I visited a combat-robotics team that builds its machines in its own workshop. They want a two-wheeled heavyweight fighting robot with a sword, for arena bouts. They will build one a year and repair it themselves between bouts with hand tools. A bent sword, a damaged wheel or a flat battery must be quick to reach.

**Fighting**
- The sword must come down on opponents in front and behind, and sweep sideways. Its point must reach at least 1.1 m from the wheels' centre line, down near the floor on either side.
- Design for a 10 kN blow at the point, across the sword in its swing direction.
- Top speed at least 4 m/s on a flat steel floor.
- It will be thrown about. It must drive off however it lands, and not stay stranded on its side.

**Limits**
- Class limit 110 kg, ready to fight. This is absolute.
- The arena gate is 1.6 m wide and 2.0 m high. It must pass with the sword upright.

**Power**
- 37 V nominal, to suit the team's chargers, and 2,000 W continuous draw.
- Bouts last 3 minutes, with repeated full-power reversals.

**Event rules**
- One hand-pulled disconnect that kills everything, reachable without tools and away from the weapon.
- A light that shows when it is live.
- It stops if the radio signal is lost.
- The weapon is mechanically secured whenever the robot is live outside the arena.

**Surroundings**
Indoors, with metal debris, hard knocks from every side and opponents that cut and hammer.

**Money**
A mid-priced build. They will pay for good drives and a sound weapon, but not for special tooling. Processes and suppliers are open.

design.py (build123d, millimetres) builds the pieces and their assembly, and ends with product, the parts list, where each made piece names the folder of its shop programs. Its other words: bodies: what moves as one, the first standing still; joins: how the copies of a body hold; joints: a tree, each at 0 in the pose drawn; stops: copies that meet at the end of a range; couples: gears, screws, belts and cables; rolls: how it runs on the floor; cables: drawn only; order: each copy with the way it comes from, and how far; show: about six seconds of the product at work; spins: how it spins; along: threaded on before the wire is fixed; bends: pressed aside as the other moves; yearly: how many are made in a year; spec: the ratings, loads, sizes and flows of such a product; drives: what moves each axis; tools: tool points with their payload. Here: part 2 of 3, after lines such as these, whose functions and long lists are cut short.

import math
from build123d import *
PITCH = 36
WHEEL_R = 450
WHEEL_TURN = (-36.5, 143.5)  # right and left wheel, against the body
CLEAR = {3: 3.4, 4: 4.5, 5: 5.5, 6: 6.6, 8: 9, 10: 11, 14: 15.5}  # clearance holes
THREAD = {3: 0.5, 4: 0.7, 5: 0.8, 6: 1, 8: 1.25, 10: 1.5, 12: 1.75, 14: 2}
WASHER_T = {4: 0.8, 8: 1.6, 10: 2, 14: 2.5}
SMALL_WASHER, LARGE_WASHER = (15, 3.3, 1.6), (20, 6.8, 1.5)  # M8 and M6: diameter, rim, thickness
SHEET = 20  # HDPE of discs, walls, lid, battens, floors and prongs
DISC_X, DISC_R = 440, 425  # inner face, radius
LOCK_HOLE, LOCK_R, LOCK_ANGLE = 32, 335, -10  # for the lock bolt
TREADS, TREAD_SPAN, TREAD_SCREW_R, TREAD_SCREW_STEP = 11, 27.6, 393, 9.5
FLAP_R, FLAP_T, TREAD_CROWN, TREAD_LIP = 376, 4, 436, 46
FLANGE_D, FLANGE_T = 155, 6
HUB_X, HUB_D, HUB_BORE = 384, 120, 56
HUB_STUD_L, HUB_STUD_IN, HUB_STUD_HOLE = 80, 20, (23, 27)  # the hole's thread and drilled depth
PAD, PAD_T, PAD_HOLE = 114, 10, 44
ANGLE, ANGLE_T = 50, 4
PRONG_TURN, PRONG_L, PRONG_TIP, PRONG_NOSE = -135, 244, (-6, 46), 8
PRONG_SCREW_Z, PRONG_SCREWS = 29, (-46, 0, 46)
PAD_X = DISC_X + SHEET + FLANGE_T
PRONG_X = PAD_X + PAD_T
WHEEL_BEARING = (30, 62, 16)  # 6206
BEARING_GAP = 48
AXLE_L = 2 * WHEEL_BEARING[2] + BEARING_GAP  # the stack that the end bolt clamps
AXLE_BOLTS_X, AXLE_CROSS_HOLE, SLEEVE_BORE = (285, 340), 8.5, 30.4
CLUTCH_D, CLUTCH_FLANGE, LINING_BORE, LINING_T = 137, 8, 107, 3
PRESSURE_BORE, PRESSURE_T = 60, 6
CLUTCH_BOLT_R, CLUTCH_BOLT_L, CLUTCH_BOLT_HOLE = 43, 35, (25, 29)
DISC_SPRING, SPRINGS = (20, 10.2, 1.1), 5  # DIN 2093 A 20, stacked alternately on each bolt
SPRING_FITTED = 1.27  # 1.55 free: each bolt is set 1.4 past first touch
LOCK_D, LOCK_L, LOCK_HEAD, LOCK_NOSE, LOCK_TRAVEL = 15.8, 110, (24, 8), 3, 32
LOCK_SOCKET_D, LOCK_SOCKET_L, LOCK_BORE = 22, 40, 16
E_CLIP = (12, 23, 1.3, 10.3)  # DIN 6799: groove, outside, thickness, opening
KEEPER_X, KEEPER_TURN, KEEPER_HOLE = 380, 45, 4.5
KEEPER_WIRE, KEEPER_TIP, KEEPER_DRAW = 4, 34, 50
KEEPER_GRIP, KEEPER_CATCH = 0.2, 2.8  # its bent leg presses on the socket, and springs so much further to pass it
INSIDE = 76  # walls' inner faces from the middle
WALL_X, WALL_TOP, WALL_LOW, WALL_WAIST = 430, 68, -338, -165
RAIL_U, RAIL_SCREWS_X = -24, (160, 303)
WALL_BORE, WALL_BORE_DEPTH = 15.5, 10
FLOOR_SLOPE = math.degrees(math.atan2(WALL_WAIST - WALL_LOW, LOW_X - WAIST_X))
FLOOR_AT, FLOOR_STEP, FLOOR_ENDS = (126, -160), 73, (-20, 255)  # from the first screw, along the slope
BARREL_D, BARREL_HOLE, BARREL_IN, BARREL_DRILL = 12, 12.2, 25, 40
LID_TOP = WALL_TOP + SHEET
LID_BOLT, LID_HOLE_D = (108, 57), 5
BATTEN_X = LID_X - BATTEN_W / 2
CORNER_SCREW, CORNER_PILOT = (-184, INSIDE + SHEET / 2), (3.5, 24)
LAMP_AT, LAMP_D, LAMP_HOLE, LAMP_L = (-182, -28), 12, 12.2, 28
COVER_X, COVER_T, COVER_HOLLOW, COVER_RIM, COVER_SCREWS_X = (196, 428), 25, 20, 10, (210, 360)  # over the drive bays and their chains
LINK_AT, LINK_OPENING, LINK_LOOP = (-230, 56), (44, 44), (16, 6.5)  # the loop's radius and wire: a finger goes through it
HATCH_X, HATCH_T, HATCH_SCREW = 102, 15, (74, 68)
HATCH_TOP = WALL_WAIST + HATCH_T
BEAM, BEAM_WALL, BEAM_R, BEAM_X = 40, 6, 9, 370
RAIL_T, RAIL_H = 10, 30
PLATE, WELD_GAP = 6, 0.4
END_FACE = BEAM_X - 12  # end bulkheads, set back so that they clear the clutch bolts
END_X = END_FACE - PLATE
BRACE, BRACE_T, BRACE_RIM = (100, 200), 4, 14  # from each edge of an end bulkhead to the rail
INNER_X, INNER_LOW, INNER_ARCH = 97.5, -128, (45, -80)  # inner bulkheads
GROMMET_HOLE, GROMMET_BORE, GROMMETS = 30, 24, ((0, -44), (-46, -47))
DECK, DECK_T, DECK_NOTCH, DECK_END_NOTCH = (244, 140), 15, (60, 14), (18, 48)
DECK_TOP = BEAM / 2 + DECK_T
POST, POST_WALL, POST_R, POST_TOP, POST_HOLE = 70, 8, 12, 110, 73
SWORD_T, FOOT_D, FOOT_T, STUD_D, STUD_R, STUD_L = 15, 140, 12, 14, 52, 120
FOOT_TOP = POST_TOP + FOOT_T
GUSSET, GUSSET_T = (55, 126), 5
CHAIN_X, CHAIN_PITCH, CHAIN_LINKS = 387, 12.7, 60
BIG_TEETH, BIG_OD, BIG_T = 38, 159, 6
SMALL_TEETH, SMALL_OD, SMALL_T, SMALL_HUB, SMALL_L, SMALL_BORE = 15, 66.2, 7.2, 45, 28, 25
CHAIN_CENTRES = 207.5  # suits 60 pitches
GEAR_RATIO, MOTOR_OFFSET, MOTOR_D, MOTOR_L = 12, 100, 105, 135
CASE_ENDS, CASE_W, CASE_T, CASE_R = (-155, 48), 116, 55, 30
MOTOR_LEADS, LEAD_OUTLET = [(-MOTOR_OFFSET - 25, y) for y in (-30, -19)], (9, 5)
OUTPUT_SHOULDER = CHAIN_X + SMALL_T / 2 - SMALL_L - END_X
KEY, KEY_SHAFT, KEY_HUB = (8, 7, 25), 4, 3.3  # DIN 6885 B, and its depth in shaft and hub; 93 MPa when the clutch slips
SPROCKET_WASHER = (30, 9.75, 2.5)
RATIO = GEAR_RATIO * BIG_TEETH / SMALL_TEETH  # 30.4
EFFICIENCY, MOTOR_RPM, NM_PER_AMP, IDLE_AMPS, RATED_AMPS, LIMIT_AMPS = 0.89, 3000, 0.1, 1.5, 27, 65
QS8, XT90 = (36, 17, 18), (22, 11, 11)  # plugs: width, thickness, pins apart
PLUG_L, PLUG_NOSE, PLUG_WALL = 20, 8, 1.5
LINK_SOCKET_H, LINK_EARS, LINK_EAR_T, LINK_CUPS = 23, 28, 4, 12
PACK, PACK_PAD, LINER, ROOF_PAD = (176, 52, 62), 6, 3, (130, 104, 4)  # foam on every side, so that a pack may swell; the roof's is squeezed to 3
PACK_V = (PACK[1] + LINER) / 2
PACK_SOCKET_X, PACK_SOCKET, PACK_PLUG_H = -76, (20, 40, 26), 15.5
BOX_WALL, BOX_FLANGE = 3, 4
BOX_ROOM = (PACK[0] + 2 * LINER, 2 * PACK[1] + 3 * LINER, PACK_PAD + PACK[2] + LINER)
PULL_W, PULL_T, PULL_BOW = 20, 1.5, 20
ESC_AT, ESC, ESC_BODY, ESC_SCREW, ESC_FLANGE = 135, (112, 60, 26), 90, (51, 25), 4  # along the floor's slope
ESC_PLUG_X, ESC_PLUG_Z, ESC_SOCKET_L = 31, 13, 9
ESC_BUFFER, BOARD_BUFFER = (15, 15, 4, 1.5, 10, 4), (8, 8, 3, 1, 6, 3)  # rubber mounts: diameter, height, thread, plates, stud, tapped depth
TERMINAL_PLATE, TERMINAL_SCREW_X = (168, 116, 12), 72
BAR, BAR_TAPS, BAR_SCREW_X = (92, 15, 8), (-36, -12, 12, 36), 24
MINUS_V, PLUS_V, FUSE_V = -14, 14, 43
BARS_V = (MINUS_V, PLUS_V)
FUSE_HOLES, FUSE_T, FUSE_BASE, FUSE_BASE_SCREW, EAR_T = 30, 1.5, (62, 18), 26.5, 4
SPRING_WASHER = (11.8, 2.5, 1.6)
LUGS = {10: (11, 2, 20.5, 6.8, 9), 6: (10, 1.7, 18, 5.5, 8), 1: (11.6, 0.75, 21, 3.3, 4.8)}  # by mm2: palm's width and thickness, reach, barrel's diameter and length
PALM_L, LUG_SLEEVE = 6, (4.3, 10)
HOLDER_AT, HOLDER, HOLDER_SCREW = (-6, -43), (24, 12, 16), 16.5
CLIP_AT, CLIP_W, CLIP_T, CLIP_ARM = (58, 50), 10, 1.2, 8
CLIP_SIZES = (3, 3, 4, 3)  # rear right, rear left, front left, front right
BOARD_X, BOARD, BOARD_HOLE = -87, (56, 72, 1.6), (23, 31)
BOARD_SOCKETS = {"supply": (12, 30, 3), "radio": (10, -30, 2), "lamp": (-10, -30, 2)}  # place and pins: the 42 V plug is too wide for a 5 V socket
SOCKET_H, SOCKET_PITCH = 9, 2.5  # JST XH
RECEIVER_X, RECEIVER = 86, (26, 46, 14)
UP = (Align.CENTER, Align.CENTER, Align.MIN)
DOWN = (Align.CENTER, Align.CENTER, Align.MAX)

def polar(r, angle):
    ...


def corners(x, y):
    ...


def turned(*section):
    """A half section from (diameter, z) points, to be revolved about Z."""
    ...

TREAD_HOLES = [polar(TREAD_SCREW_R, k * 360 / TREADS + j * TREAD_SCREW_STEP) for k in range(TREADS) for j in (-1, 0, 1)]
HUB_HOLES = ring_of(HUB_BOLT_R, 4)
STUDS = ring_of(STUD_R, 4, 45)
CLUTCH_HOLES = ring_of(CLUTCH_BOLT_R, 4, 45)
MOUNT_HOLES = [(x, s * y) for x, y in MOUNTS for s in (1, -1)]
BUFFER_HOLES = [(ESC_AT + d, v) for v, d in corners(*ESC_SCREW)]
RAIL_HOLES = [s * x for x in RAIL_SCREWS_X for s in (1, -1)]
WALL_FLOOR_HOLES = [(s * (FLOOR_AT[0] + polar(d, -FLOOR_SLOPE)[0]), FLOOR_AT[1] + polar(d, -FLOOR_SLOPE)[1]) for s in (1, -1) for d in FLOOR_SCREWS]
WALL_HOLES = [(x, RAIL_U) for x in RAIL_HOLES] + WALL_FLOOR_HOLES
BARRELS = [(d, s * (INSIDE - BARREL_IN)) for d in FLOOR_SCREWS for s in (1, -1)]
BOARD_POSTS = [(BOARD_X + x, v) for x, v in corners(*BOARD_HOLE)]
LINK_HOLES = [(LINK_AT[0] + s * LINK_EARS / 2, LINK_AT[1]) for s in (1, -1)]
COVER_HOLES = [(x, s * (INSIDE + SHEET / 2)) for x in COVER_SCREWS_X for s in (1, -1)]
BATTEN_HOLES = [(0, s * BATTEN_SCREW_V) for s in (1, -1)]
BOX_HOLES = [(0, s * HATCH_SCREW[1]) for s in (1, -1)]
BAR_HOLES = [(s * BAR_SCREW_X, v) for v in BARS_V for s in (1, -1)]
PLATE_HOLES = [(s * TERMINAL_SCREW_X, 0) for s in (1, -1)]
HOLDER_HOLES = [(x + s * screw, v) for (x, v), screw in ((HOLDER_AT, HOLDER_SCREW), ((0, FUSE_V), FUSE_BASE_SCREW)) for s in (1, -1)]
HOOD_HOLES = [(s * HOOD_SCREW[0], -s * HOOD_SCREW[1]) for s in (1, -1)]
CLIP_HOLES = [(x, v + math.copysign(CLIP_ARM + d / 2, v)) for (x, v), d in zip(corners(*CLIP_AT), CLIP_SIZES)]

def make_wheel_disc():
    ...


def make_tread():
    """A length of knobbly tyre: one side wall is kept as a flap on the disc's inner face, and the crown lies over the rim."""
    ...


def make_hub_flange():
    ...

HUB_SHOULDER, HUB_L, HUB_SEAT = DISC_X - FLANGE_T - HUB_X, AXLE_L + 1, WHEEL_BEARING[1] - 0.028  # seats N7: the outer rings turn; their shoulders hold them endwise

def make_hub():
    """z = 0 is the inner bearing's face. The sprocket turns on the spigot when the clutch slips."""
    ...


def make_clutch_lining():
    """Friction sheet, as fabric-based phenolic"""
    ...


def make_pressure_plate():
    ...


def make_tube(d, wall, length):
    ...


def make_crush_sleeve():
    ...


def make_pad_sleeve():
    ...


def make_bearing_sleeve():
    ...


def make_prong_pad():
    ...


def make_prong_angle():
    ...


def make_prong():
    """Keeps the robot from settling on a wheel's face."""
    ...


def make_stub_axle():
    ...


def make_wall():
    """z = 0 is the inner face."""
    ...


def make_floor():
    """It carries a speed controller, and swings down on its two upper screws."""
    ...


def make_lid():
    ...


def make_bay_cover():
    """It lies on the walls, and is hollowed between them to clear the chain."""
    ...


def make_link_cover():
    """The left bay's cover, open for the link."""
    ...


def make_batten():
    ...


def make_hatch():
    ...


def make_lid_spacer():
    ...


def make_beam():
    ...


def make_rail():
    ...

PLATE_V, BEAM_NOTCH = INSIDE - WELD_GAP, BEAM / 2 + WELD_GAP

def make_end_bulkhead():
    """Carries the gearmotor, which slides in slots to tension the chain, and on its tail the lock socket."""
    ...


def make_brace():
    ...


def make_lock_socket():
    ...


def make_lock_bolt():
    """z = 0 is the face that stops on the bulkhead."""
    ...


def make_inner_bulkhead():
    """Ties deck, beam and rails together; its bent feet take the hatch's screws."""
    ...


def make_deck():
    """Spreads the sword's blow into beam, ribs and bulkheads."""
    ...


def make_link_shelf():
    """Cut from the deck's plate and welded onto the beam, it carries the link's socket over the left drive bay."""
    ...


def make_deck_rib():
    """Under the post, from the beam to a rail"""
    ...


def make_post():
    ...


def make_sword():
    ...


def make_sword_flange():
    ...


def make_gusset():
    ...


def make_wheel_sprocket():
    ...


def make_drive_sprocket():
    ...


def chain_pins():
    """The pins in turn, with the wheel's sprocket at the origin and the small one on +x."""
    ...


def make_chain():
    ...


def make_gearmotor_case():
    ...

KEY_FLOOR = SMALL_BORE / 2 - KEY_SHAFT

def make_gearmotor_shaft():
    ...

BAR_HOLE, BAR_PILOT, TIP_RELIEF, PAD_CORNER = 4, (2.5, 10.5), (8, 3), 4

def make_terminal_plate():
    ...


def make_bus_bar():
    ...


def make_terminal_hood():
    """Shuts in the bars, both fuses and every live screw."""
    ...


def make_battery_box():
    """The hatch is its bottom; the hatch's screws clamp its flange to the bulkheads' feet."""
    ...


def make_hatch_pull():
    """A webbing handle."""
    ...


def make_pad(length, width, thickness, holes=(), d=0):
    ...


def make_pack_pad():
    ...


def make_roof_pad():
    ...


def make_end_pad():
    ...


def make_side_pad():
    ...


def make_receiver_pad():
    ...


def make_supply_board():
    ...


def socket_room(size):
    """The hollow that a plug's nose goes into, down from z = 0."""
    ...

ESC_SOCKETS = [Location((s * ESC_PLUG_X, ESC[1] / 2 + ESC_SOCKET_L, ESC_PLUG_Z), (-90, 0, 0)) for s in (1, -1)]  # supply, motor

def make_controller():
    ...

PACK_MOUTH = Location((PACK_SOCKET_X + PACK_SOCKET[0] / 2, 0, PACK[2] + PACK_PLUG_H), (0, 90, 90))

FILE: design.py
def make_battery_pack():
    with BuildPart() as pack:
        Box(*PACK, align=UP)
        fillet(pack.edges().filter_by(Axis.X), 3)
        with Locations((PACK_SOCKET_X, 0, PACK[2])):
            Box(*PACK_SOCKET, align=UP)
        with Locations(PACK_MOUTH):
            add(socket_room(QS8), mode=Mode.SUBTRACT)
    return pack.part


def make_plug(size):
    """Its nose points to -z."""
    with BuildPart() as plug:
        with BuildSketch():
            RectangleRounded(*size[:2], 2.5)
        extrude(amount=PLUG_L)
        Box(size[0] - 2 * PLUG_WALL + 0.04, size[1] - 2 * PLUG_WALL + 0.04, PLUG_NOSE, align=DOWN)  # its spring contacts grip
    return plug.part


def make_link():
    radius, wire = LINK_LOOP
    with BuildPart() as link:
        add(make_plug(QS8))
        with Locations(Location((0, 0, PLUG_L + math.sqrt(radius ** 2 - (QS8[2] / 2) ** 2)), (90, 0, 0))):
            Torus(radius, wire / 2)
    return link.part


def make_link_socket():
    with BuildPart() as socket:
        with BuildSketch():
            RectangleRounded(14, LINK_EARS + 10, 4)
            with GridLocations(0, LINK_EARS, 1, 2):
                Circle(CLEAR[4] / 2, mode=Mode.SUBTRACT)
        extrude(amount=LINK_EAR_T)
        with BuildSketch():
            RectangleRounded(*QS8[:2], 2.5)
        extrude(amount=LINK_SOCKET_H)
        with Locations((0, 0, LINK_SOCKET_H)):
            add(socket_room(QS8), mode=Mode.SUBTRACT)
        with GridLocations(QS8[2], 0, 2, 1):
            Cylinder(4.5, LINK_CUPS, align=DOWN)  # solder cups, in their insulating sheath
    return socket.part


def make_lug(size):
    width, thickness, reach, barrel, crimp = LUGS[size]
    with BuildPart() as lug:
        with BuildSketch():
            Circle(width / 2)
            Rectangle(PALM_L, width, align=(Align.MIN, Align.CENTER))
            Circle(3.2, mode=Mode.SUBTRACT)
        extrude(amount=thickness)
        with BuildSketch(Plane.YZ.offset(PALM_L)):
            Rectangle(width, thickness, align=(Align.CENTER, Align.MIN))
        with BuildSketch(Plane.YZ.offset(reach - crimp)):
            Rectangle(0.6 * barrel, 0.8 * barrel, align=(Align.CENTER, Align.MIN))
        loft()
        with Locations(Location((reach, 0, barrel / 2 + 0.05), (0, -90, 0))):
            Cylinder(barrel / 2, crimp + 0.5, align=UP)
    return lug.part


def make_wire_lug():
    width, thickness, reach, barrel, crimp = LUGS[1]
    neck = reach - LUG_SLEEVE[1]
    with BuildPart() as lug:
        with BuildSketch():
            Circle(width / 2)
            Rectangle(neck - 0.2, 0.85 * barrel, align=(Align.MIN, Align.CENTER))
            Circle(3.2, mode=Mode.SUBTRACT)
        extrude(amount=thickness)
        with Locations(Location((neck - 0.8, 0, barrel / 2), (0, 90, 0))):
            add(make_tube(barrel, thickness, crimp))
    return lug.part


def make_lug_sleeve():
    (reach, barrel), (d, length) = LUGS[1][2:4], LUG_SLEEVE
    with BuildPart() as sleeve:
        with Locations(Location((reach - length, 0, barrel / 2), (0, 90, 0))):
            add(make_tube(d, (d - barrel) / 2 - 0.03, length))
        fillet(sleeve.edges().filter_by(GeomType.CIRCLE).group_by(Axis.X)[-1].sort_by(SortBy.RADIUS)[-1], 0.2)
    return sleeve.part


def make_fuse():
    with BuildPart() as fuse:
        with BuildSketch():
            SlotCenterToCenter(FUSE_HOLES, 12)
            with GridLocations(FUSE_HOLES, 0, 2, 1):
                Circle(3.2, mode=Mode.SUBTRACT)
        extrude(amount=FUSE_T)
        with Locations((0, 0, 1)):
            Box(14, 14, 8)
    return fuse.part


def make_fuse_base():
    with BuildPart() as base:
        add(make_pad(*FUSE_BASE, EAR_T, [(FUSE_BASE_SCREW, 0), (-FUSE_BASE_SCREW, 0)], BAR_HOLE))
        with GridLocations(FUSE_HOLES, 0, 2, 1):
            Box(14, FUSE_BASE[1], BAR[2], align=UP)
            Cylinder(3, BAR[2], align=UP, mode=Mode.SUBTRACT)  # M6
    return base.part


def make_fuse_holder():
    with BuildPart() as holder:
        add(make_pad(2 * HOLDER_SCREW + 9, HOLDER[1], EAR_T, [(HOLDER_SCREW, 0), (-HOLDER_SCREW, 0)], BAR_HOLE))
        Box(*HOLDER, align=UP)
        with Locations((0, 0, HOLDER[2])):
            Box(11, 4, 4, align=UP)  # the blade fuse's grip
    return holder.part


def make_clip(d):
    """A P-clip: the leads run along y, and the screw stands on +x."""
    screw, r, bend = CLIP_ARM + d / 2, (d + CLIP_T) / 2, 1 + CLIP_T / 2
    axis, upper, end = r + CLIP_T / 2, 1.5 * CLIP_T + 0.2, screw + CLIP_W / 2
    fall = math.degrees(math.asin((axis - upper - bend) / (r + bend)))
    heel = polar(r + bend, fall)[0]
    with BuildPart() as clip:
        with BuildLine(Plane.XZ) as band:
            Line((end, CLIP_T / 2), (0, CLIP_T / 2))
            CenterArc((0, axis), r, -90, -270 - fall)
            CenterArc((heel, upper + bend), bend, 180 - fall, 90 + fall)
            Line((heel, upper), (end, upper))
        with BuildSketch(Plane((end, 0, CLIP_T / 2), x_dir=(0, 1, 0), z_dir=(-1, 0, 0))):
            Rectangle(CLIP_W, CLIP_T)
        sweep(path=band.line)
        with Locations((screw, 0)):
            Cylinder(2.2, CLIP_W, mode=Mode.SUBTRACT)
        fillet(clip.edges().filter_by(Axis.Z).group_by(Axis.X)[-1], 0.4 * CLIP_W)
    return clip.part


def make_receiver():
    with BuildPart() as receiver:
        Box(*RECEIVER, align=UP)
        with Locations((0, 0, RECEIVER[2])):
            with GridLocations(0, 14, 1, 3):
                Box(8, 4, 3, align=UP)  # servo plugs: supply and two channels
        with Locations(Location((0, 0, RECEIVER[2] - 3), (0, 90, 0))):
            Cylinder(1, 44, align=UP)  # aerial
    return receiver.part


def make_lamp():
    with BuildPart() as lamp:
        revolve(turned((0, -LAMP_L), (LAMP_D - 1, -LAMP_L), (LAMP_D, 1 - LAMP_L), (LAMP_D, 0), (17, 0), (17, 3), (14, 5), (10, 5), (9, 3), (6, 4.5), (0, 5)), Axis.Z)
    return lamp.part


def make_lamp_nut():
    with BuildPart() as nut:
        with BuildSketch():
            RegularPolygon(7.5, 6, major_radius=False)
            Circle(LAMP_D / 2, mode=Mode.SUBTRACT)
        extrude(amount=2.5)
    return nut.part


def make_board_connector(pins):
    with BuildPart() as connector:
        Box(pins * SOCKET_PITCH + 2.4, 5.8, 7, align=UP)
        Box(pins * SOCKET_PITCH + 0.8, 4, SOCKET_H, align=UP)
    return connector.part


def make_grommet():
    with BuildPart() as grommet:
        revolve(turned((GROMMET_BORE, -2.2), (35, -2.2), (37, 0), (GROMMET_HOLE, 0), (GROMMET_HOLE, PLATE), (37, PLATE), (35, PLATE + 2.2), (GROMMET_BORE, PLATE + 2.2)), Axis.Z)
    return grommet.part


# ---------------------------------------------------------------- standard parts

FLATS = {6: 10, 8: 13, 10: 16, 12: 18, 14: 21}


def make_cap_screw(d, length):
    """ISO 4762."""
    head, key = {6: (10, 5), 8: (13, 6), 10: (16, 8)}[d]
    with BuildPart() as screw:
        revolve(turned((0, -length), (d - 1, -length), (d, 0.5 - length), (d, 0), (head, 0), (head, 0.9 * d), (head - 0.2 * d, d), (0, d)), Axis.Z)
        with BuildSketch(Plane.XY.offset(d)):
            RegularPolygon(key / 2, 6, major_radius=False)
        extrude(amount=-0.55 * d, mode=Mode.SUBTRACT)
    return screw.part


def make_flanged_screw(length):
    """ISO 7380-2, M6."""
    with BuildPart() as screw:
        revolve(turned((0, -length), (5, -length), (6, 0.5 - length), (6, 0), (13.6, 0), (13.6, 1), (10.5, 1.2), (8.4, 2.3), (5.4, 3.3), (0, 3.3)), Axis.Z)
        with BuildSketch(Plane.XY.offset(3.3)):
            RegularPolygon(2, 6, major_radius=False)
        extrude(amount=-2.1, mode=Mode.SUBTRACT)
    return screw.part


def make_pan_screw(d, length, pointed=False):
    """ISO 7045, or a tapping screw."""
    with BuildPart() as screw:
        tip = [(0.2 * d, -length), (d, 0.8 * d - length)] if pointed else [(d, -length)]
        revolve(turned((0, -length), *tip, (d, 0), (1.87 * d, 0), (1.87 * d, 0.4 * d), (1.2 * d, 0.8 * d), (0, 0.8 * d)), Axis.Z)
        with Locations(Location((0, 0, 0.8 * d)), Location((0, 0, 0.8 * d), (0, 0, 90))):
            Box(d, 0.2 * d, 0.4 * d, align=DOWN, mode=Mode.SUBTRACT)
    return screw.part


def make_hex_bolt(d, length):
    """ISO 4017."""
    with BuildPart() as bolt:
        with BuildSketch():
            RegularPolygon(FLATS[d] / 2, 6, major_radius=False)
        extrude(amount={8: 5.3, 10: 6.4, 12: 7.5}[d])
        revolve(turned((0, -length), (d - 1.2, -length), (d, 0.6 - length), (d, 0), (0, 0)), Axis.Z)
    return bolt.part


def make_nut(d, insert=True):
    """ISO 7040, with its nylon insert, or ISO 4032."""
    height = {6: 5.2, 8: 6.8, 10: 8.4, 14: 12.8}[d]
    with BuildPart() as nut:
        with BuildSketch():
            RegularPolygon(FLATS[d] / 2, 6, major_radius=False)
        extrude(amount=height)
        if insert:
            with Locations((0, 0, height)):
                Cone(0.47 * FLATS[d], 0.4 * FLATS[d], 0.3 * d, align=UP)
        Cylinder(d / 2, 4 * d, mode=Mode.SUBTRACT)
    return nut.part


def make_washer(d):
    """ISO 7089."""
    outside, hole = {4: (9, 4.3), 8: (16, 8.4), 10: (20, 10.5), 14: (28, 15)}[d]
    return make_tube(outside, (outside - hole) / 2, WASHER_T[d])


def make_stud(d, length):
    with BuildPart() as stud:
        revolve(turned((0, 0), (d - 1.2, 0), (d, -0.6), (d, 0.6 - length), (d - 1.2, -length), (0, -length)), Axis.Z)
    return stud.part


def make_bearing_ring(size, inner):
    bore, outside, width = size
    split = bore + 0.32 * (outside - bore)
    return make_tube(split, (split - bore) / 2, width) if inner else make_tube(outside, (outside - split - 0.6) / 2, width)


def make_key():
    """It lies along z, with its underside on x = 0."""
    with BuildPart() as key:
        Box(KEY[1], KEY[0], KEY[2], align=(Align.MIN, Align.CENTER, Align.MIN))
    return key.part


def make_disc_spring():
    """As fitted, with its outer edge on z = 0."""
    outside, hole, thickness = DISC_SPRING
    with BuildPart() as spring:
        revolve(turned(
            (outside, 0), (outside, thickness), (hole + 1, SPRING_FITTED), (hole, SPRING_FITTED), (hole, SPRING_FITTED - thickness), (outside - 1, 0)), Axis.Z)
    return spring.part


def make_barrel_nut():
    with BuildPart() as barrel:
        Cylinder(BARREL_D / 2, SHEET, align=DOWN)
        with Locations(Location((0, 0, -SHEET / 2), (0, 90, 0))):
            Cylinder(4, 2 * BARREL_D, mode=Mode.SUBTRACT)
        Box(2 * BARREL_D, 1.5, 3, mode=Mode.SUBTRACT)
    return barrel.part


def make_buffer_foot(size):
    d, _, thread, plate, stud, _ = size
    with BuildPart() as foot:
        revolve(turned((0, -stud), (0.75 * thread, -stud), (thread, 0.5 - stud), (thread, 0), (d - 0.6, 0), (d - 0.6, plate), (0, plate)), Axis.Z)
    return foot.part


def make_buffer_rubber(size):
    d, height, thread, plate, _, depth = size
    with BuildPart() as rubber:
        revolve(turned((0, plate), (d, plate), (d, height - plate), (1.5 * thread, height - plate), (1.5 * thread, height - depth - 1), (0, height - depth - 1)), Axis.Z)
    return rubber.part


def make_buffer_head(size):
    d, height, thread, plate, _, depth = size
    with BuildPart() as head:
        revolve(turned(
            (0, height - depth - 1), (1.5 * thread, height - depth - 1), (1.5 * thread, height - plate), (d - 0.6, height - plate), (d - 0.6, height), (thread, height),
            (thread, height - depth), (0, height - depth)), Axis.Z)
    return head.part


def make_e_clip():
    groove, outside, thickness, opening = E_CLIP
    with BuildPart() as clip:
        with BuildSketch():
            Circle(outside / 2)
            Circle(groove / 2, mode=Mode.SUBTRACT)
            Rectangle(outside, opening, align=(Align.MIN, Align.CENTER), mode=Mode.SUBTRACT)
        extrude(amount=thickness)
    return clip.part


def make_keeper():
    """An R-clip: its straight leg lies on the x axis, and the socket along z."""
    seat, loop, bend = (LOCK_SOCKET_D + KEEPER_WIRE) / 2, 2.4 * KEEPER_WIRE, 2 * KEEPER_WIRE
    grip, y = seat - KEEPER_GRIP, seat - KEEPER_CATCH + bend
    x = math.sqrt((grip + bend) ** 2 - y ** 2)  # the bends before and behind the socket have their centres at (-x, y) and (x, y)
    back = -x - math.sqrt((bend + loop) ** 2 - (y - loop) ** 2)
    waist, touch = Vector(back, loop) + Vector(-x - back, y - loop).normalized() * loop, Vector(x, y).normalized() * grip
    with BuildPart() as clip:
        with BuildLine() as wire:
            leg = Line((KEEPER_TIP, 0), (back, 0))
            for end in (waist, (-touch.X, touch.Y), touch, Vector(x, y) + Vector(polar(bend, -40))):
                leg = TangentArc(leg @ 1, end, tangent=leg % 1)
        with BuildSketch(Plane.YZ.offset(KEEPER_TIP)):
            Circle(KEEPER_WIRE / 2)
        sweep(path=wire.line)
    return clip.part


# ---------------------------------------------------------------- places

def axial(x, u=0, v=0):
    """z points outward along the axle, x down the body."""
    return Location((x, v, u), (0, 90, 0))


def across(x):
    """z points outward along the axle; x is the body's v, and y its u."""
    return Location(Plane.YZ.offset(x))


FLIP = Rot(180, 0, 0)
BODY = Location((0, 0, WHEEL_R), (PITCH, 0, 0))
SIDES = [BODY, BODY * Rot(0, 0, 180)]  # right, left
WHEELS = [side * axial(0) * Rot(0, 0, 180 + turn) for side, turn in zip(SIDES, WHEEL_TURN)]
PRONGS = [wheel * Location((0, 0, PRONG_X), (0, 0, PRONG_TURN)) for wheel in WHEELS]
WALLS = [side * Location((0, -INSIDE, 0), (90, 0, 0)) for side in SIDES]
FLOORS = [side * Location((FLOOR_AT[0], 0, FLOOR_AT[1]), (0, FLOOR_SLOPE, 0)) * Pos(0, 0, -SHEET / 2) for side in SIDES]
GEARMOTORS = [side * axial(END_X, -CHAIN_CENTRES) for side in SIDES]
FAR_PIN = max(chain_pins(), key=lambda p: p.X)
OUTPUTS = [motor * Rot(0, 0, math.degrees(math.atan2(FAR_PIN.Y, FAR_PIN.X - CHAIN_CENTRES))) for motor in GEARMOTORS]
SPROCKET_FACE, PRESSURE_X = OUTPUT_SHOULDER + SMALL_L, HUB_X - LINING_T - PRESSURE_T
SPRING_STACK = [Pos(0, 0, (k + 1) * SPRING_FITTED) * FLIP if k % 2 else Pos(0, 0, k * SPRING_FITTED) for k in range(SPRINGS)]
CLUTCH_BOLTS = [wheel * Pos(x, y, PRESSURE_X) * FLIP for wheel in WHEELS for x, y in CLUTCH_HOLES]
BATTENS = [side * Pos(BATTEN_X, 0, WALL_TOP - SHEET) for side in SIDES]
CONTROLLERS = [floor * Location((ESC_AT, 0, SHEET + ESC_BUFFER[1]), (0, 0, 90)) for floor in FLOORS]
ESC_BUFFERS = [floor * Pos(x, y, SHEET) for floor in FLOORS for x, y in BUFFER_HOLES]
TERMINALS = BODY * Location((0, 0, -BEAM / 2), (0, 180, 0))  # z points down
PLATE_FACE = TERMINALS * Pos(0, 0, TERMINAL_PLATE[2])
BAR_FACE = PLATE_FACE * Pos(0, 0, BAR[2])
LUG_PLACES = {size: [BAR_FACE * Location((x, v, FUSE_T if v == FUSE_V else 0), (0, 0, turn)) for x, v, turn in lugs] for size, lugs in {
    10: ((-FUSE_HOLES / 2, FUSE_V, 180), (FUSE_HOLES / 2, FUSE_V, 0), (BAR_TAPS[2], PLUS_V, 40), (BAR_TAPS[1], MINUS_V, 220)),  # from the packs' plus, to and from the link, the packs' minus
    6: ((BAR_TAPS[0], PLUS_V, 180), (BAR_TAPS[0], MINUS_V, 180), (BAR_TAPS[3], PLUS_V, 0), (BAR_TAPS[3], MINUS_V, 0)),  # to the right and the left controller
    1: ((BAR_TAPS[1], PLUS_V, -55), (BAR_TAPS[2], MINUS_V, -90))}.items()}  # to the supply board
PALMS = [lug * Pos(0, 0, LUGS[size][1]) for size in LUGS for lug in LUG_PLACES[size]]
TRAY = BODY * Pos(0, 0, HATCH_TOP)
PACKS = [TRAY * Pos(0, s * PACK_V, PACK_PAD) for s in (1, -1)]
PACK_MIDDLE = TRAY * Pos(0, 0, PACK_PAD + PACK[2] / 2)
BOARD_BUFFERS = [BODY * Pos(x, v, DECK_TOP) for x, v in BOARD_POSTS]
BOARD_PLACE = BODY * Pos(BOARD_X, 0, DECK_TOP + BOARD_BUFFER[1])
CLIPS = [BODY * Location((x, v, DECK_TOP), (0, 0, math.copysign(90, v))) for x, v in corners(*CLIP_AT)]
LINK_PLACE = BODY * Location((*LINK_AT, DECK_TOP), (0, 0, 90))
LOCKS = [side * axial(0, -LOCK_R) * Rot(0, 0, KEEPER_TURN) for side in SIDES]
KEEPERS = [lock * Location((0, 0, KEEPER_X), (0, 0, 180)) for lock in LOCKS]

if __name__ == "__main__":
    disc, tread, flange, hub, crush = make_wheel_disc(), make_tread(), make_hub_flange(), make_hub(), make_crush_sleeve()
    pad, angle, prong, big_sprocket, small_sprocket = make_prong_pad(), make_prong_angle(), make_prong(), make_wheel_sprocket(), make_drive_sprocket()
    axle, sleeve, pad_sleeve, chain = make_stub_axle(), make_bearing_sleeve(), make_pad_sleeve(), make_chain()
    lining, pressure_plate, disc_spring = make_clutch_lining(), make_pressure_plate(), make_disc_spring()
    wall, floor, batten, spacer, gusset = make_wall(), make_floor(), make_batten(), make_lid_spacer(), make_gusset()
    rail, end_bulkhead, inner_bulkhead, brace, rib = make_rail(), make_end_bulkhead(), make_inner_bulkhead(), make_brace(), make_deck_rib()
    lock_socket, lock_bolt, e_clip, keeper = make_lock_socket(), make_lock_bolt(), make_e_clip(), make_keeper()
    motor_case, motor_shaft, key = make_gearmotor_case(), make_gearmotor_shaft(), make_key()
    wheel_inner, wheel_outer = make_bearing_ring(WHEEL_BEARING, True), make_bearing_ring(WHEEL_BEARING, False)
    controller, controller_plug, pack, pack_plug = make_controller(), make_plug(XT90), make_battery_pack(), make_plug(QS8)
    end_pad, side_pad, bar, grommet, connector = make_end_pad(), make_side_pad(), make_bus_bar(), make_grommet(), make_board_connector(2)
    main_lug, cable_lug, wire_lug, lug_sleeve = make_lug(10), make_lug(6), make_wire_lug(), make_lug_sleeve()
    clip = {d: make_clip(d) for d in (3, 4)}
    buffer_foot, buffer_rubber, buffer_head = [{size: make(size) for size in (ESC_BUFFER, BOARD_BUFFER)} for make in (make_buffer_foot, make_buffer_rubber, make_buffer_head)]
    washer = {d: make_washer(d) for d in WASHER_T}
    lock_nut, sword_nut = {d: make_nut(d) for d in (6, 8, 10, STUD_D)}, make_nut(STUD_D, insert=False)
    cap = {size: make_cap_screw(*size) for size in ((6, 12), (6, 60), (8, 20), (8, 45), (10, 70))}
    bolt = {size: make_hex_bolt(*size) for size in ((8, 25), (8, 55), (10, 20), (10, CLUTCH_BOLT_L), (12, 25))}
    pan = {size: make_pan_screw(*size) for size in ((3, 4), (4, 8), (4, 10))}
    tapping = {size: make_pan_screw(*size, pointed=True) for size in ((3.5, 13), (3.5, 16), (4.8, 38), (6.3, 38))}
    flanged_screw, sword_stud, hub_stud, barrel = make_flanged_screw(35), make_stud(STUD_D, STUD_L), make_stud(10, HUB_STUD_L), make_barrel_nut()
    axle_washer, small_washer, large_washer = make_tube(37, 12, 3), make_tube(*SMALL_WASHER), make_tube(*LARGE_WASHER)
    sprocket_washer, spring_washer = make_tube(*SPROCKET_WASHER), make_tube(*SPRING_WASHER)
    wall_heads, wheel_seats = SHEET - WALL_BORE_DEPTH + SMALL_WASHER[2], (HUB_X, HUB_X + WHEEL_BEARING[2] + BEARING_GAP)

    assembly = Compound(children=[
        BODY * make_beam(),  # Beam-1
        *[side * Location((0, RAIL_T - INSIDE, RAIL_U), (90, 0, 0)) * rail for side in SIDES],  # Rail
        *[side * across(END_X) * end_bulkhead for side in SIDES],  # End bulkhead
        *[side * across(INNER_X) * inner_bulkhead for side in SIDES],  # Inner bulkhead
        BODY * Pos(0, 0, BEAM / 2) * make_deck(),  # Deck-1
        BODY * Pos(0, 0, BEAM / 2) * make_link_shelf(),  # Link shelf-1
        *[side * across(-DECK_T / 2) * rib for side in SIDES],  # Deck rib
        BODY * Location((0, 0, DECK_TOP), (0, 0, 45)) * make_post(),  # Post-1
        *[side * Location((END_X, v, RAIL_U - RAIL_H / 2), (90, 0, 180)) * brace for side in SIDES for v in (PLATE_V, BRACE_T - PLATE_V)],  # Brace
        *[lock * Pos(0, 0, END_FACE) * lock_socket for lock in LOCKS],  # Lock socket
        *[lock * Pos(0, 0, END_X - LOCK_TRAVEL) * lock_bolt for lock in LOCKS],  # Lock bolt
        *[lock * Pos(0, 0, END_FACE + LOCK_SOCKET_L) * e_clip for lock in LOCKS],  # Lock ring
        *[place * keeper for place in KEEPERS],  # Keeper clip

        *[place * wall for place in WALLS],  # Wall
        *[place * Pos(x, u, SHEET - WALL_BORE_DEPTH) * small_washer for place in WALLS for x, u in WALL_HOLES],  # Wall washer
        *[place * Pos(x, RAIL_U, wall_heads) * cap[8, 20] for place in WALLS for x in RAIL_HOLES],  # Wall screw
        *[place * floor for place in FLOORS],  # Floor
        *[place * Location((x, y, 0), (180, 0, 90)) * barrel for place in FLOORS for x, y in BARRELS],  # Barrel nut
        *[place * Pos(x, u, wall_heads) * cap[8, 45] for place in WALLS for x, u in WALL_FLOOR_HOLES],  # Floor screw
        BODY * Pos(0, 0, WALL_TOP) * make_lid(),  # Lid-1
        *[BODY * Pos(x, v, DECK_TOP) * spacer for x, v in STUDS + corners(*LID_BOLT)],  # Lid spacer
        *[BODY * Pos(x, v, LID_TOP) * washer[10] for x, v in corners(*LID_BOLT)],  # Lid washer
        *[BODY * Pos(x, v, LID_TOP + WASHER_T[10]) * cap[10, 70] for x, v in corners(*LID_BOLT)],  # Lid screw
        BODY * Pos(*CORNER_SCREW, LID_TOP) * tapping[4.8, 38],  # Corner screw-1
        SIDES[0] * Pos(0, 0, WALL_TOP) * make_bay_cover(),  # Bay cover-1
        SIDES[1] * Pos(0, 0, WALL_TOP) * make_link_cover(),  # Link cover-1
        *[side * Pos(x, v, WALL_TOP + COVER_T) * tapping[4.8, 38] for side in SIDES for x, v in COVER_HOLES],  # Cover screw
        *[place * batten for place in BATTENS],  # Batten
        *[place * Pos(x, v) * FLIP * tapping[6.3, 38] for place in BATTENS for x, v in BATTEN_HOLES],  # Batten screw
        BODY * Pos(0, 0, WALL_WAIST) * make_hatch(),  # Hatch-1
        *[BODY * Pos(x, v, WALL_WAIST) * FLIP * flanged_screw for x, v in corners(*HATCH_SCREW)],  # Hatch screw
        BODY * Pos(0, 0, WALL_WAIST) * FLIP * make_hatch_pull(),  # Hatch pull-1

        BODY * across(0) * make_sword(),  # Sword-1
        BODY * Pos(0, 0, POST_TOP) * make_sword_flange(),  # Sword flange-1
        *[side * Location((SWORD_T / 2, GUSSET_T / 2, FOOT_TOP), (90, 0, 0)) * gusset for side in SIDES],  # Gusset
        *[BODY * Pos(x, v, BEAM / 2 + STUD_L) * sword_stud for x, v in STUDS],  # Sword stud
        *[BODY * Pos(x, v, LID_TOP) * washer[STUD_D] for x, v in STUDS],  # Stud washer
        *[BODY * Pos(x, v, LID_TOP + WASHER_T[STUD_D]) * lock_nut[STUD_D] for x, v in STUDS],  # Stud nut
        *[BODY * Pos(x, v, FOOT_TOP) * sword_nut for x, v in STUDS],  # Sword nut

        *[side * axial(HUB_X) * axle for side in SIDES],  # Stub axle
        *[side * Pos(x, 0, -BEAM / 2) * FLIP * bolt[8, 55] for side in SIDES for x in AXLE_BOLTS_X],  # Axle bolt
        *[side * Pos(x, 0, BEAM / 2) * lock_nut[8] for side in SIDES for x in AXLE_BOLTS_X],  # Axle nut
        *[side * axial(x) * wheel_inner for side in SIDES for x in wheel_seats],  # Wheel bearing inner ring
        *[side * axial(x) * wheel_outer for side in SIDES for x in wheel_seats],  # Wheel bearing outer ring
        *[side * axial(HUB_X + WHEEL_BEARING[2]) * sleeve for side in SIDES],  # Bearing sleeve
        *[side * axial(HUB_X + AXLE_L) * axle_washer for side in SIDES],  # Axle washer
        *[side * axial(HUB_X + AXLE_L + 3) * bolt[12, 25] for side in SIDES],  # Axle end bolt

        *[wheel * Pos(0, 0, HUB_X) * hub for wheel in WHEELS],  # Hub
        *[wheel * Pos(0, 0, HUB_X) * big_sprocket for wheel in WHEELS],  # Wheel sprocket
        *[wheel * Pos(0, 0, x) * lining for wheel in WHEELS for x in (HUB_X + BIG_T, HUB_X - LINING_T)],  # Clutch lining
        *[wheel * Pos(0, 0, PRESSURE_X) * pressure_plate for wheel in WHEELS],  # Pressure plate
        *[place * turn * disc_spring for place in CLUTCH_BOLTS for turn in SPRING_STACK],  # Disc spring
        *[place * Pos(0, 0, SPRINGS * SPRING_FITTED) * bolt[10, CLUTCH_BOLT_L] for place in CLUTCH_BOLTS],  # Clutch bolt
        *[wheel * Pos(x, y, HUB_X + HUB_SHOULDER - HUB_STUD_IN + HUB_STUD_L) * hub_stud for wheel in WHEELS for x, y in HUB_HOLES],  # Hub stud
        *[wheel * Pos(0, 0, x) * flange for wheel in WHEELS for x in (DISC_X - FLANGE_T, DISC_X + SHEET)],  # Hub flange
        *[wheel * Pos(0, 0, DISC_X) * disc for wheel in WHEELS],  # Wheel disc
        *[wheel * Pos(x, y, DISC_X) * crush for wheel in WHEELS for x, y in HUB_HOLES],  # Crush sleeve
        *[wheel * Location((0, 0, DISC_X), (0, 0, k * 360 / TREADS)) * tread for wheel in WHEELS for k in range(TREADS)],  # Tread
        *[wheel * Pos(x, y, DISC_X - FLAP_T) * FLIP * flanged_screw for wheel in WHEELS for x, y in TREAD_HOLES],  # Tread screw
        *[wheel * Pos(x, y, DISC_X + SHEET) * lock_nut[6] for wheel in WHEELS for x, y in TREAD_HOLES],  # Tread nut
        *[place * Pos(0, 0, -PAD_T) * pad for place in PRONGS],  # Prong pad
        *[wheel * Pos(x, y, PAD_X) * pad_sleeve for wheel in WHEELS for x, y in HUB_HOLES],  # Pad sleeve
        *[place * Rot(0, 0, turn) * Pos(0, SHEET / 2) * angle for place in PRONGS for turn in (0, 180)],  # Prong angle
        *[place * Location(Plane((0, -SHEET / 2, 0), x_dir=(0, 0, 1), z_dir=(0, 1, 0))) * prong for place in PRONGS],  # Prong
        *[place * Location((x, SHEET / 2 + ANGLE_T, PRONG_SCREW_Z), (-90, 0, 0)) * flanged_screw for place in PRONGS for x in PRONG_SCREWS],  # Prong screw
        *[place * Location((x, -SHEET / 2 - ANGLE_T, PRONG_SCREW_Z), (90, 0, 0)) * lock_nut[6] for place in PRONGS for x in PRONG_SCREWS],  # Prong nut
        *[wheel * Pos(x, y, PRONG_X + ANGLE_T) * washer[10] for wheel in WHEELS for x, y in HUB_HOLES],  # Hub washer
        *[wheel * Pos(x, y, PRONG_X + ANGLE_T + WASHER_T[10]) * lock_nut[10] for wheel in WHEELS for x, y in HUB_HOLES],  # Hub nut

        *[place * motor_case for place in GEARMOTORS],  # Gearmotor case
        *[place * motor_shaft for place in OUTPUTS],  # Gearmotor shaft
        *[place * Pos(x, y, PLATE) * washer[8] for place in GEARMOTORS for x, y in MOUNT_HOLES],  # Mount washer
        *[place * Pos(x, y, PLATE + WASHER_T[8]) * bolt[8, 25] for place in GEARMOTORS for x, y in MOUNT_HOLES],  # Mount bolt
        *[place * Pos(KEY_FLOOR, 0, OUTPUT_SHOULDER + 1) * key for place in OUTPUTS],  # Sprocket key
        *[place * Pos(0, 0, SPROCKET_FACE) * FLIP * small_sprocket for place in OUTPUTS],  # Drive sprocket
        *[place * Pos(0, 0, SPROCKET_FACE) * sprocket_washer for place in OUTPUTS],  # Sprocket washer
        *[place * Pos(0, 0, SPROCKET_FACE + SPROCKET_WASHER[2]) * bolt[10, 20] for place in OUTPUTS],  # Sprocket screw
        *[side * axial(CHAIN_X) * chain for side in SIDES],  # Chain

        *[place * controller for place in CONTROLLERS],  # Speed controller
        *[place * socket * controller_plug for place in CONTROLLERS for socket in ESC_SOCKETS],  # Controller plug
        *[place * buffer_foot[ESC_BUFFER] for place in ESC_BUFFERS],  # Controller buffer foot
        *[place * buffer_rubber[ESC_BUFFER] for place in ESC_BUFFERS],  # Controller buffer rubber
        *[place * buffer_head[ESC_BUFFER] for place in ESC_BUFFERS],  # Controller buffer head
        *[place * Pos(x, y, ESC_FLANGE) * washer[4] for place in CONTROLLERS for x, y in corners(*ESC_SCREW)],  # Controller washer
        *[place * Pos(x, y, ESC_FLANGE + WASHER_T[4]) * pan[4, 8] for place in CONTROLLERS for x, y in corners(*ESC_SCREW)],  # Controller screw
        *[side * across(INNER_X) * Pos(*at) * grommet for side in SIDES for at in GROMMETS],  # Grommet
        TERMINALS * make_terminal_plate(),  # Terminal plate-1
        *[PLATE_FACE * Pos(x, v) * large_washer for x, v in PLATE_HOLES],  # Plate washer
        *[PLATE_FACE * Pos(x, v, LARGE_WASHER[2]) * cap[6, 60] for x, v in PLATE_HOLES],  # Plate screw
        *[PLATE_FACE * Pos(0, v) * bar for v in BARS_V],  # Bus bar

        *[BAR_FACE * Pos(x, v) * tapping[3.5, 16] for x, v in BAR_HOLES],  # Bar screw
        PLATE_FACE * Pos(0, FUSE_V) * make_fuse_base(),  # Fuse base-1
        BAR_FACE * Pos(0, FUSE_V) * make_fuse(),  # Fuse-1
        PLATE_FACE * Pos(*HOLDER_AT) * make_fuse_holder(),  # Board fuse-1
        *[PLATE_FACE * Pos(x, v, EAR_T) * tapping[3.5, 13] for x, v in HOLDER_HOLES],  # Holder screw
        *[place * main_lug for place in LUG_PLACES[10]],  # Main lug
        *[place * cable_lug for place in LUG_PLACES[6]],  # Cable lug
        *[place * wire_lug for place in LUG_PLACES[1]],  # Wire lug
        *[place * lug_sleeve for place in LUG_PLACES[1]],  # Lug sleeve
        *[place * spring_washer for place in PALMS],  # Terminal washer
        *[place * Pos(0, 0, SPRING_WASHER[2]) * cap[6, 12] for place in PALMS],  # Terminal screw
        PLATE_FACE * make_terminal_hood(),  # Terminal hood-1
        *[PLATE_FACE * Pos(x, v, EAR_T) * tapping[3.5, 13] for x, v in HOOD_HOLES],  # Hood screw
        TRAY * make_battery_box(),  # Battery box-1
        *[BODY * Pos(x, v, WALL_WAIST - PULL_T) * FLIP * flanged_screw for x, v in BOX_HOLES],  # Box screw
        *[TRAY * Pos(x, v, BOX_FLANGE) * lock_nut[6] for x, v in BOX_HOLES],  # Box nut
        TRAY * make_pack_pad(),  # Pack pad-1
        TRAY * Pos(LINER + BOX_WALL, 0, BOX_ROOM[2] - ROOF_PAD[2]) * make_roof_pad(),  # Roof pad-1
        *[PACK_MIDDLE * Rot(0, 0, turn) * across(PACK[0] / 2) * end_pad for turn in (0, 180)],  # End pad
        *[PACK_MIDDLE * Location((0, 2 * k * PACK_V + LINER / 2, 0), (90, 0, 0)) * side_pad for k in (1, 0, -1)],  # Side pad
        *[place * pack for place in PACKS],  # Battery pack
        *[place * PACK_MOUTH * pack_plug for place in PACKS],  # Battery plug
        LINK_PLACE * make_link_socket(),  # Link socket-1
        *[BODY * Pos(x, v, DECK_TOP + LINK_EAR_T) * pan[4, 10] for x, v in LINK_HOLES],  # Link screw
        LINK_PLACE * Pos(0, 0, LINK_SOCKET_H) * make_link(),  # Link-1
        BODY * Pos(*LAMP_AT, LID_TOP) * make_lamp(),  # Power lamp-1
        BODY * Pos(*LAMP_AT, WALL_TOP) * FLIP * make_lamp_nut(),  # Lamp nut-1
        *[place * buffer_foot[BOARD_BUFFER] for place in BOARD_BUFFERS],  # Board buffer foot
        *[place * buffer_rubber[BOARD_BUFFER] for place in BOARD_BUFFERS],  # Board buffer rubber
        *[place * buffer_head[BOARD_BUFFER] for place in BOARD_BUFFERS],  # Board buffer head
        BOARD_PLACE * make_supply_board(),  # Supply board-1
        *[BOARD_PLACE * Pos(x, y, BOARD[2]) * pan[3, 4] for x, y in corners(*BOARD_HOLE)],  # Board screw
        BOARD_PLACE * Pos(*BOARD_SOCKETS["supply"][:2], BOARD[2]) * make_board_connector(BOARD_SOCKETS["supply"][2]),  # Supply connector-1
        *[BOARD_PLACE * Pos(*BOARD_SOCKETS[name][:2], BOARD[2]) * connector for name in ("radio", "lamp")],  # Board connector
        BODY * Pos(RECEIVER_X, 0, DECK_TOP) * make_receiver_pad(),  # Receiver pad-1
        BODY * Pos(RECEIVER_X, 0, DECK_TOP + LINER) * make_receiver(),  # Receiver-1
        *[place * clip[d] for place, d in zip(CLIPS, CLIP_SIZES) if d == 3],  # Lead clip
        CLIPS[2] * clip[4],  # Bundle clip-1
        *[BODY * Pos(x, v, DECK_TOP + 2 * CLIP_T + 0.2) * washer[4] for x, v in CLIP_HOLES],  # Clip washer
        *[BODY * Pos(x, v, DECK_TOP + 2 * CLIP_T + 0.2 + WASHER_T[4]) * pan[4, 8] for x, v in CLIP_HOLES],  # Clip screw
    ])


# ---------------------------------------------------------------- product

def at(place, *point):
    return [round(c, 3) for c in (place * Pos(*point)).position]


def way(place, *direction):
    return [round(c, 5) for c in ((place * Pos(*direction)).position - place.position).normalized()]


def copies(name, *numbers):
    return [f"{name}-{n}" for n in numbers]


def every(name, count):
    return copies(name, *range(1, count + 1))


def own(name, side, count=1):
    """The copies of a piece that belong to one side (0 right, 1 left)."""
    return copies(name, *range(side * count + 1, (side + 1) * count + 1))


def made(name, material, finish, **more):
    return {name: {"folder": name.lower().replace(" ", "_"), "material": material, "finish": finish, **more}}


def bought(name, what, material, finish, grams, **more):
    return {name: {"bought": what, "material": material, "finish": finish, "grams": grams, **more}}


def thread(male, d, start, end, fine=None):
    return {"male": male, "d": d, "pitch": fine or THREAD[d], "from": start, "to": end}


def put(names, direction=None, travel=0):
    return {"put": names, "from": direction, "travel": travel} if direction else {"put": names}


def group(name, *steps):
    return {"group": name, "steps": list(steps)}


def wheel_torque(amps):
    return int(NM_PER_AMP * (amps - IDLE_AMPS) * RATIO * EFFICIENCY)


def buffers(name, *numbers):
    return [copy for part in ("foot", "rubber", "head") for copy in copies(f"{name} buffer {part}", *numbers)]


def bought_buffer(name, size, grams):
    d, height, bolt, _, stud, depth = size
    what = f"rubber buffer mount {d} x {height} M{bolt}, stud {stud} mm and tapped hole"
    return {**bought(f"{name} buffer foot", what, "steel", "zinc steel", grams[0], threads=[thread(True, bolt, [0, 0, 0], [0, 0, -stud])]),
            **bought(f"{name} buffer rubber", what, "rubber NR", "black rubber", grams[1]),
            **bought(f"{name} buffer head", what, "steel", "zinc steel", grams[2], threads=[thread(False, bolt, [0, 0, height], [0, 0, height - depth])])}


def wheel_bearing(side, number):
    return [f"Wheel bearing {ring} ring-{2 * side + number}" for ring in ("inner", "outer")]


NAMES = ("right", "left")
TOP, BOTTOM = way(BODY, 0, 0, 1), way(BODY, 0, 0, -1)
OUT, IN = [way(side, 1, 0, 0) for side in SIDES], [way(side, -1, 0, 0) for side in SIDES]
FRONT = [way(side, 0, -1, 0) for side in SIDES]
WHITE, BLUE, SWORD_BLUE = "white plastic", "#2c4668 paint", "#4b5b78 paint"


def joints(s):
    """A lock bolt is shot with its keeper drawn, once the disc's hole stands before it."""
    name, hole_turn = NAMES[s], (WHEEL_TURN[s] + LOCK_ANGLE) % 360 - 180
    joint = lambda part, kind, place, z, axis, **more: {"name": f"{name} {part}", "type": kind, "on": "body", "moves": f"{name} {part}", "at": at(place, 0, 0, z), "axis": axis, **more}
    return [
        joint("wheel", "hinge", WHEELS[s], HUB_X + AXLE_L / 2, [1, 0, 0]), joint("output", "hinge", OUTPUTS[s], -CASE_T / 2, [1, 0, 0]),
        joint("keeper", "slide", KEEPERS[s], 0, way(KEEPERS[s], -1, 0, 0), range=[0, KEEPER_DRAW], comes_out=True, holds_by=own("Keeper clip", s) + own("Lock socket", s)),
        joint("lock", "turn-slide", LOCKS[s], KEEPER_X, OUT[s], range=[0, LOCK_TRAVEL], holds_by=own("Keeper clip", s) + own("Lock bolt", s),
              after={"roll": round(math.radians(-hole_turn * OUT[s][0]) * WHEEL_R), f"{name} keeper": KEEPER_DRAW})]


def drive_steps(s):
    """The gearmotor goes up between the braces, and then outward through its slot; it comes out the same way once the floor is down."""
    out = OUT[s]
    return [
        {"put": own("Gearmotor case", s) + own("Gearmotor shaft", s), "path": [[40 * c for c in IN[s]], [320 * c for c in BOTTOM]]},
        put(own("Mount washer", s, 4), out, 20), put(own("Sprocket key", s), way(OUTPUTS[s], 1, 0, 0), 20), put(own("Mount bolt", s, 4), out, 40),
        put(own("Drive sprocket", s), out, 40), put(own("Sprocket washer", s), out, 10), put(own("Sprocket screw", s), out, 25)]


def hub_steps(s):
    """Both bearings are pressed in on the bench, by their outer rings, and the clutch is set there; the hub then slides onto its axle."""
    name, out, inward = NAMES[s], OUT[s], IN[s]
    first_lining, second_lining = own("Clutch lining", s, 2)
    return [
        group(f"{name} hub", put(own("Hub", s)), put(wheel_bearing(s, 1), inward, 20), put(own("Bearing sleeve", s), out, 80), put(wheel_bearing(s, 2), out, 20),
              put(own("Hub stud", s, 4), out, 60), put([first_lining], inward, 20), put(own("Wheel sprocket", s), inward, 20), put([second_lining], inward, 20),
              put(own("Pressure plate", s), inward, 20), *[put(own("Disc spring", s, 4 * SPRINGS)[k::SPRINGS], inward, 10) for k in range(SPRINGS)],
              put(own("Clutch bolt", s, 4), inward, 40)),
        put([f"@{name} hub"], out, 110), put(own("Axle washer", s), out, 35), put(own("Axle end bolt", s), out, 55), {"put": own("Chain", s), "in_place": "wound"}]


def floor_steps(s):
    name, up = NAMES[s], way(FLOORS[s], 0, 0, 1)
    return [
        group(f"{name} floor", put(own("Floor", s)), put(own("Barrel nut", s, 8), way(FLOORS[s], 0, 0, -1), 25),
              *[put(buffers("Controller", 4 * s + n), up, 15) for n in (1, 2, 3, 4)], put(own("Speed controller", s), up, 20),
              put(own("Controller washer", s, 4), up, 30), put(own("Controller screw", s, 4), up, 35), put(own("Controller plug", s, 2), way(FLOORS[s], -1, 0, 0), 15)),
        put([f"@{name} floor"], BOTTOM, 220)]


def wheel_steps(s):
    name, out, side, other = NAMES[s], OUT[s], way(PRONGS[s], 0, 1, 0), way(PRONGS[s], 0, -1, 0)
    inner_flange, outer_flange = own("Hub flange", s, 2)
    first_angle, second_angle = own("Prong angle", s, 2)
    return [
        group(f"{name} disc", put(own("Wheel disc", s)), put(own("Tread", s, TREADS), IN[s], 55),
              put(own("Tread screw", s, 3 * TREADS), IN[s], 45), put(own("Tread nut", s, 3 * TREADS), out, 30)),
        put([inner_flange], out, 65), put([f"@{name} disc"], out, 80), put(own("Crush sleeve", s, 4), out, 60), put([outer_flange], out, 40), put(own("Prong pad", s), out, 35),
        put(own("Pad sleeve", s, 4), out, 35),
        group(f"{name} prong", put(own("Prong", s)), put([first_angle], side, 20), put([second_angle], other, 20),
              put(own("Prong screw", s, 3), side, 40), put(own("Prong nut", s, 3), other, 20)),
        put([f"@{name} prong"], out, 30), put(own("Hub washer", s, 4), out, 50), put(own("Hub nut", s, 4), out, 50)]


def cable(d, colour, *route, frame=BODY, bend=3.5):
    """Straight runs between the points (x, v, u), joined by bends of so many diameters' radius; every cable lies within the body."""
    points = [Vector(p) for p in route]
    runs = [(b - a).normalized() for a, b in zip(points, points[1:])]
    through = [(points[0], runs[0])]
    for corner, before, after in zip(points[1:], runs, runs[1:]):
        half = math.radians(before.get_angle(after) / 2)
        reach = d * max(bend * math.tan(half), 1)
        crown = corner + (after - before).normalized() * reach * math.tan(half / 2)
        through += [(corner - before * reach, before), (crown, before + after), (corner + after * reach, after)]
    through.append((points[-1], runs[-1]))
    return {"d": d, "finish": f"{colour} rubber", "through": [["body", at(frame, *p), way(frame, *direction)] for p, direction in through]}


def from_lug(size, number, straight, frame=BODY):
    """The barrel's mouth, and a point straight behind it."""
    reach, barrel = LUGS[size][2:4]
    return [tuple((frame.inverse() * LUG_PLACES[size][number] * Pos(reach + more, 0, barrel / 2)).position) for more in (0, straight)]


def from_socket(name, pin, u):
    x, v, pins = BOARD_SOCKETS[name]
    x += BOARD_X + pin * (pins - 1) * SOCKET_PITCH / 2
    return (x, v, DECK_TOP + BOARD_BUFFER[1] + BOARD[2] + SOCKET_H), (x, v, u)


def from_receiver(v, pin=0):
    return (RECEIVER_X + pin * SOCKET_PITCH / 2, v, DECK_TOP + LINER + RECEIVER[2] + 3), (RECEIVER_X + pin * SOCKET_PITCH / 2, v, LEAD_U)


def through_clip(number, start, end, aside=0, above=0):
    v, u = corners(*CLIP_AT)[number][1] + aside, DECK_TOP + CLIP_T + CLIP_SIZES[number] / 2 + above
    return (start, v, u), (end, v, u)


def over_floor(d, v, height):
    """A point along the right floor's slope, above its inner face."""
    return tuple((BODY.inverse() * FLOORS[0] * Pos(d, v, SHEET + height)).position)


def to_controller(v):
    """Down past the motor's tail, along the floor beside the motor, and up to the pin of a plug."""
    aside, mouth = v + math.copysign(14, v), ESC_MOUTH - PLUG_L
    return over_floor(-2, aside, 8), over_floor(35, aside, 8), over_floor(mouth - 10, v, ESC_PLUG_H), over_floor(mouth, v, ESC_PLUG_H)


def to_servo_socket():
    return (DROP_X, -25, -30), over_floor(-8, -28, 4), over_floor(55, -28, 4), over_floor(80, 0, ESC_PLUG_H), over_floor(ESC_MOUTH, 0, ESC_PLUG_H)


def controller_cables(s):
    """Both controllers have plus on the same pin, so the left one's leads cross before the grommet."""
    tail, bend_x = END_X - CASE_T - MOTOR_L - LEAD_OUTLET[1], DROP_X + 5
    supply = [cable(5, colour, *from_lug(6, 2 * s + k, 12, SIDES[s]), (INNER_X - 5, 5 * pin, u), (bend_x, 5 * pin, u), *to_controller(ESC_PLUG_X + pin * XT90[2] / 2), frame=SIDES[s])
              for k, (colour, pin, u) in enumerate((("red", 1, -37.5), ("black", -1, -44)))]
    motor = [cable(5, colour, (tail, v, -CHAIN_CENTRES - x), (bend_x, v, -CHAIN_CENTRES - x), *to_controller(pin * XT90[2] / 2 - ESC_PLUG_X), frame=SIDES[s])
             for (colour, pin), (x, v) in zip((("red", -1), ("black", 1)), MOTOR_LEADS)]
    return supply + motor


def pack_lead(colour, side, lug, straight, lane):
    """From a plug's outer pin over the box's roof, and back to its terminal: the loop lets the hatch down."""
    mouth, behind = from_lug(10, lug, straight)
    return cable(6, colour, (PLUG_END, side * OUTER_PIN, PLUG_U), (-5, side * OUTER_PIN, PLUG_U), (42, lane, PLUG_U), (88, lane, PLUG_U), (88, *behind[1:]), behind, mouth)


PLUG_U, PLUG_END = HATCH_TOP + PACK_PAD + PACK[2] + PACK_PLUG_H, PACK_SOCKET_X + PACK_SOCKET[0] / 2 + PLUG_L
OUTER_PIN, INNER_PIN = PACK_V + QS8[2] / 2, PACK_V - QS8[2] / 2
ESC_MOUTH, ESC_PLUG_H = ESC_AT - ESC[1] / 2 - ESC_SOCKET_L, ESC_BUFFER[1] + ESC_PLUG_Z
LINK_IN, LINK_OUT = [(LINK_AT[0], LINK_AT[1] + s * QS8[2] / 2) for s in (1, -1)]
LEAD_U, CLIP_U, DROP_X, CUP_U, GROMMET_U = WALL_TOP - 4, DECK_TOP + 4, 130, DECK_TOP - LINK_CUPS, GROMMETS[1][1]
HOLDER_U = -BEAM / 2 - TERMINAL_PLATE[2] - 12
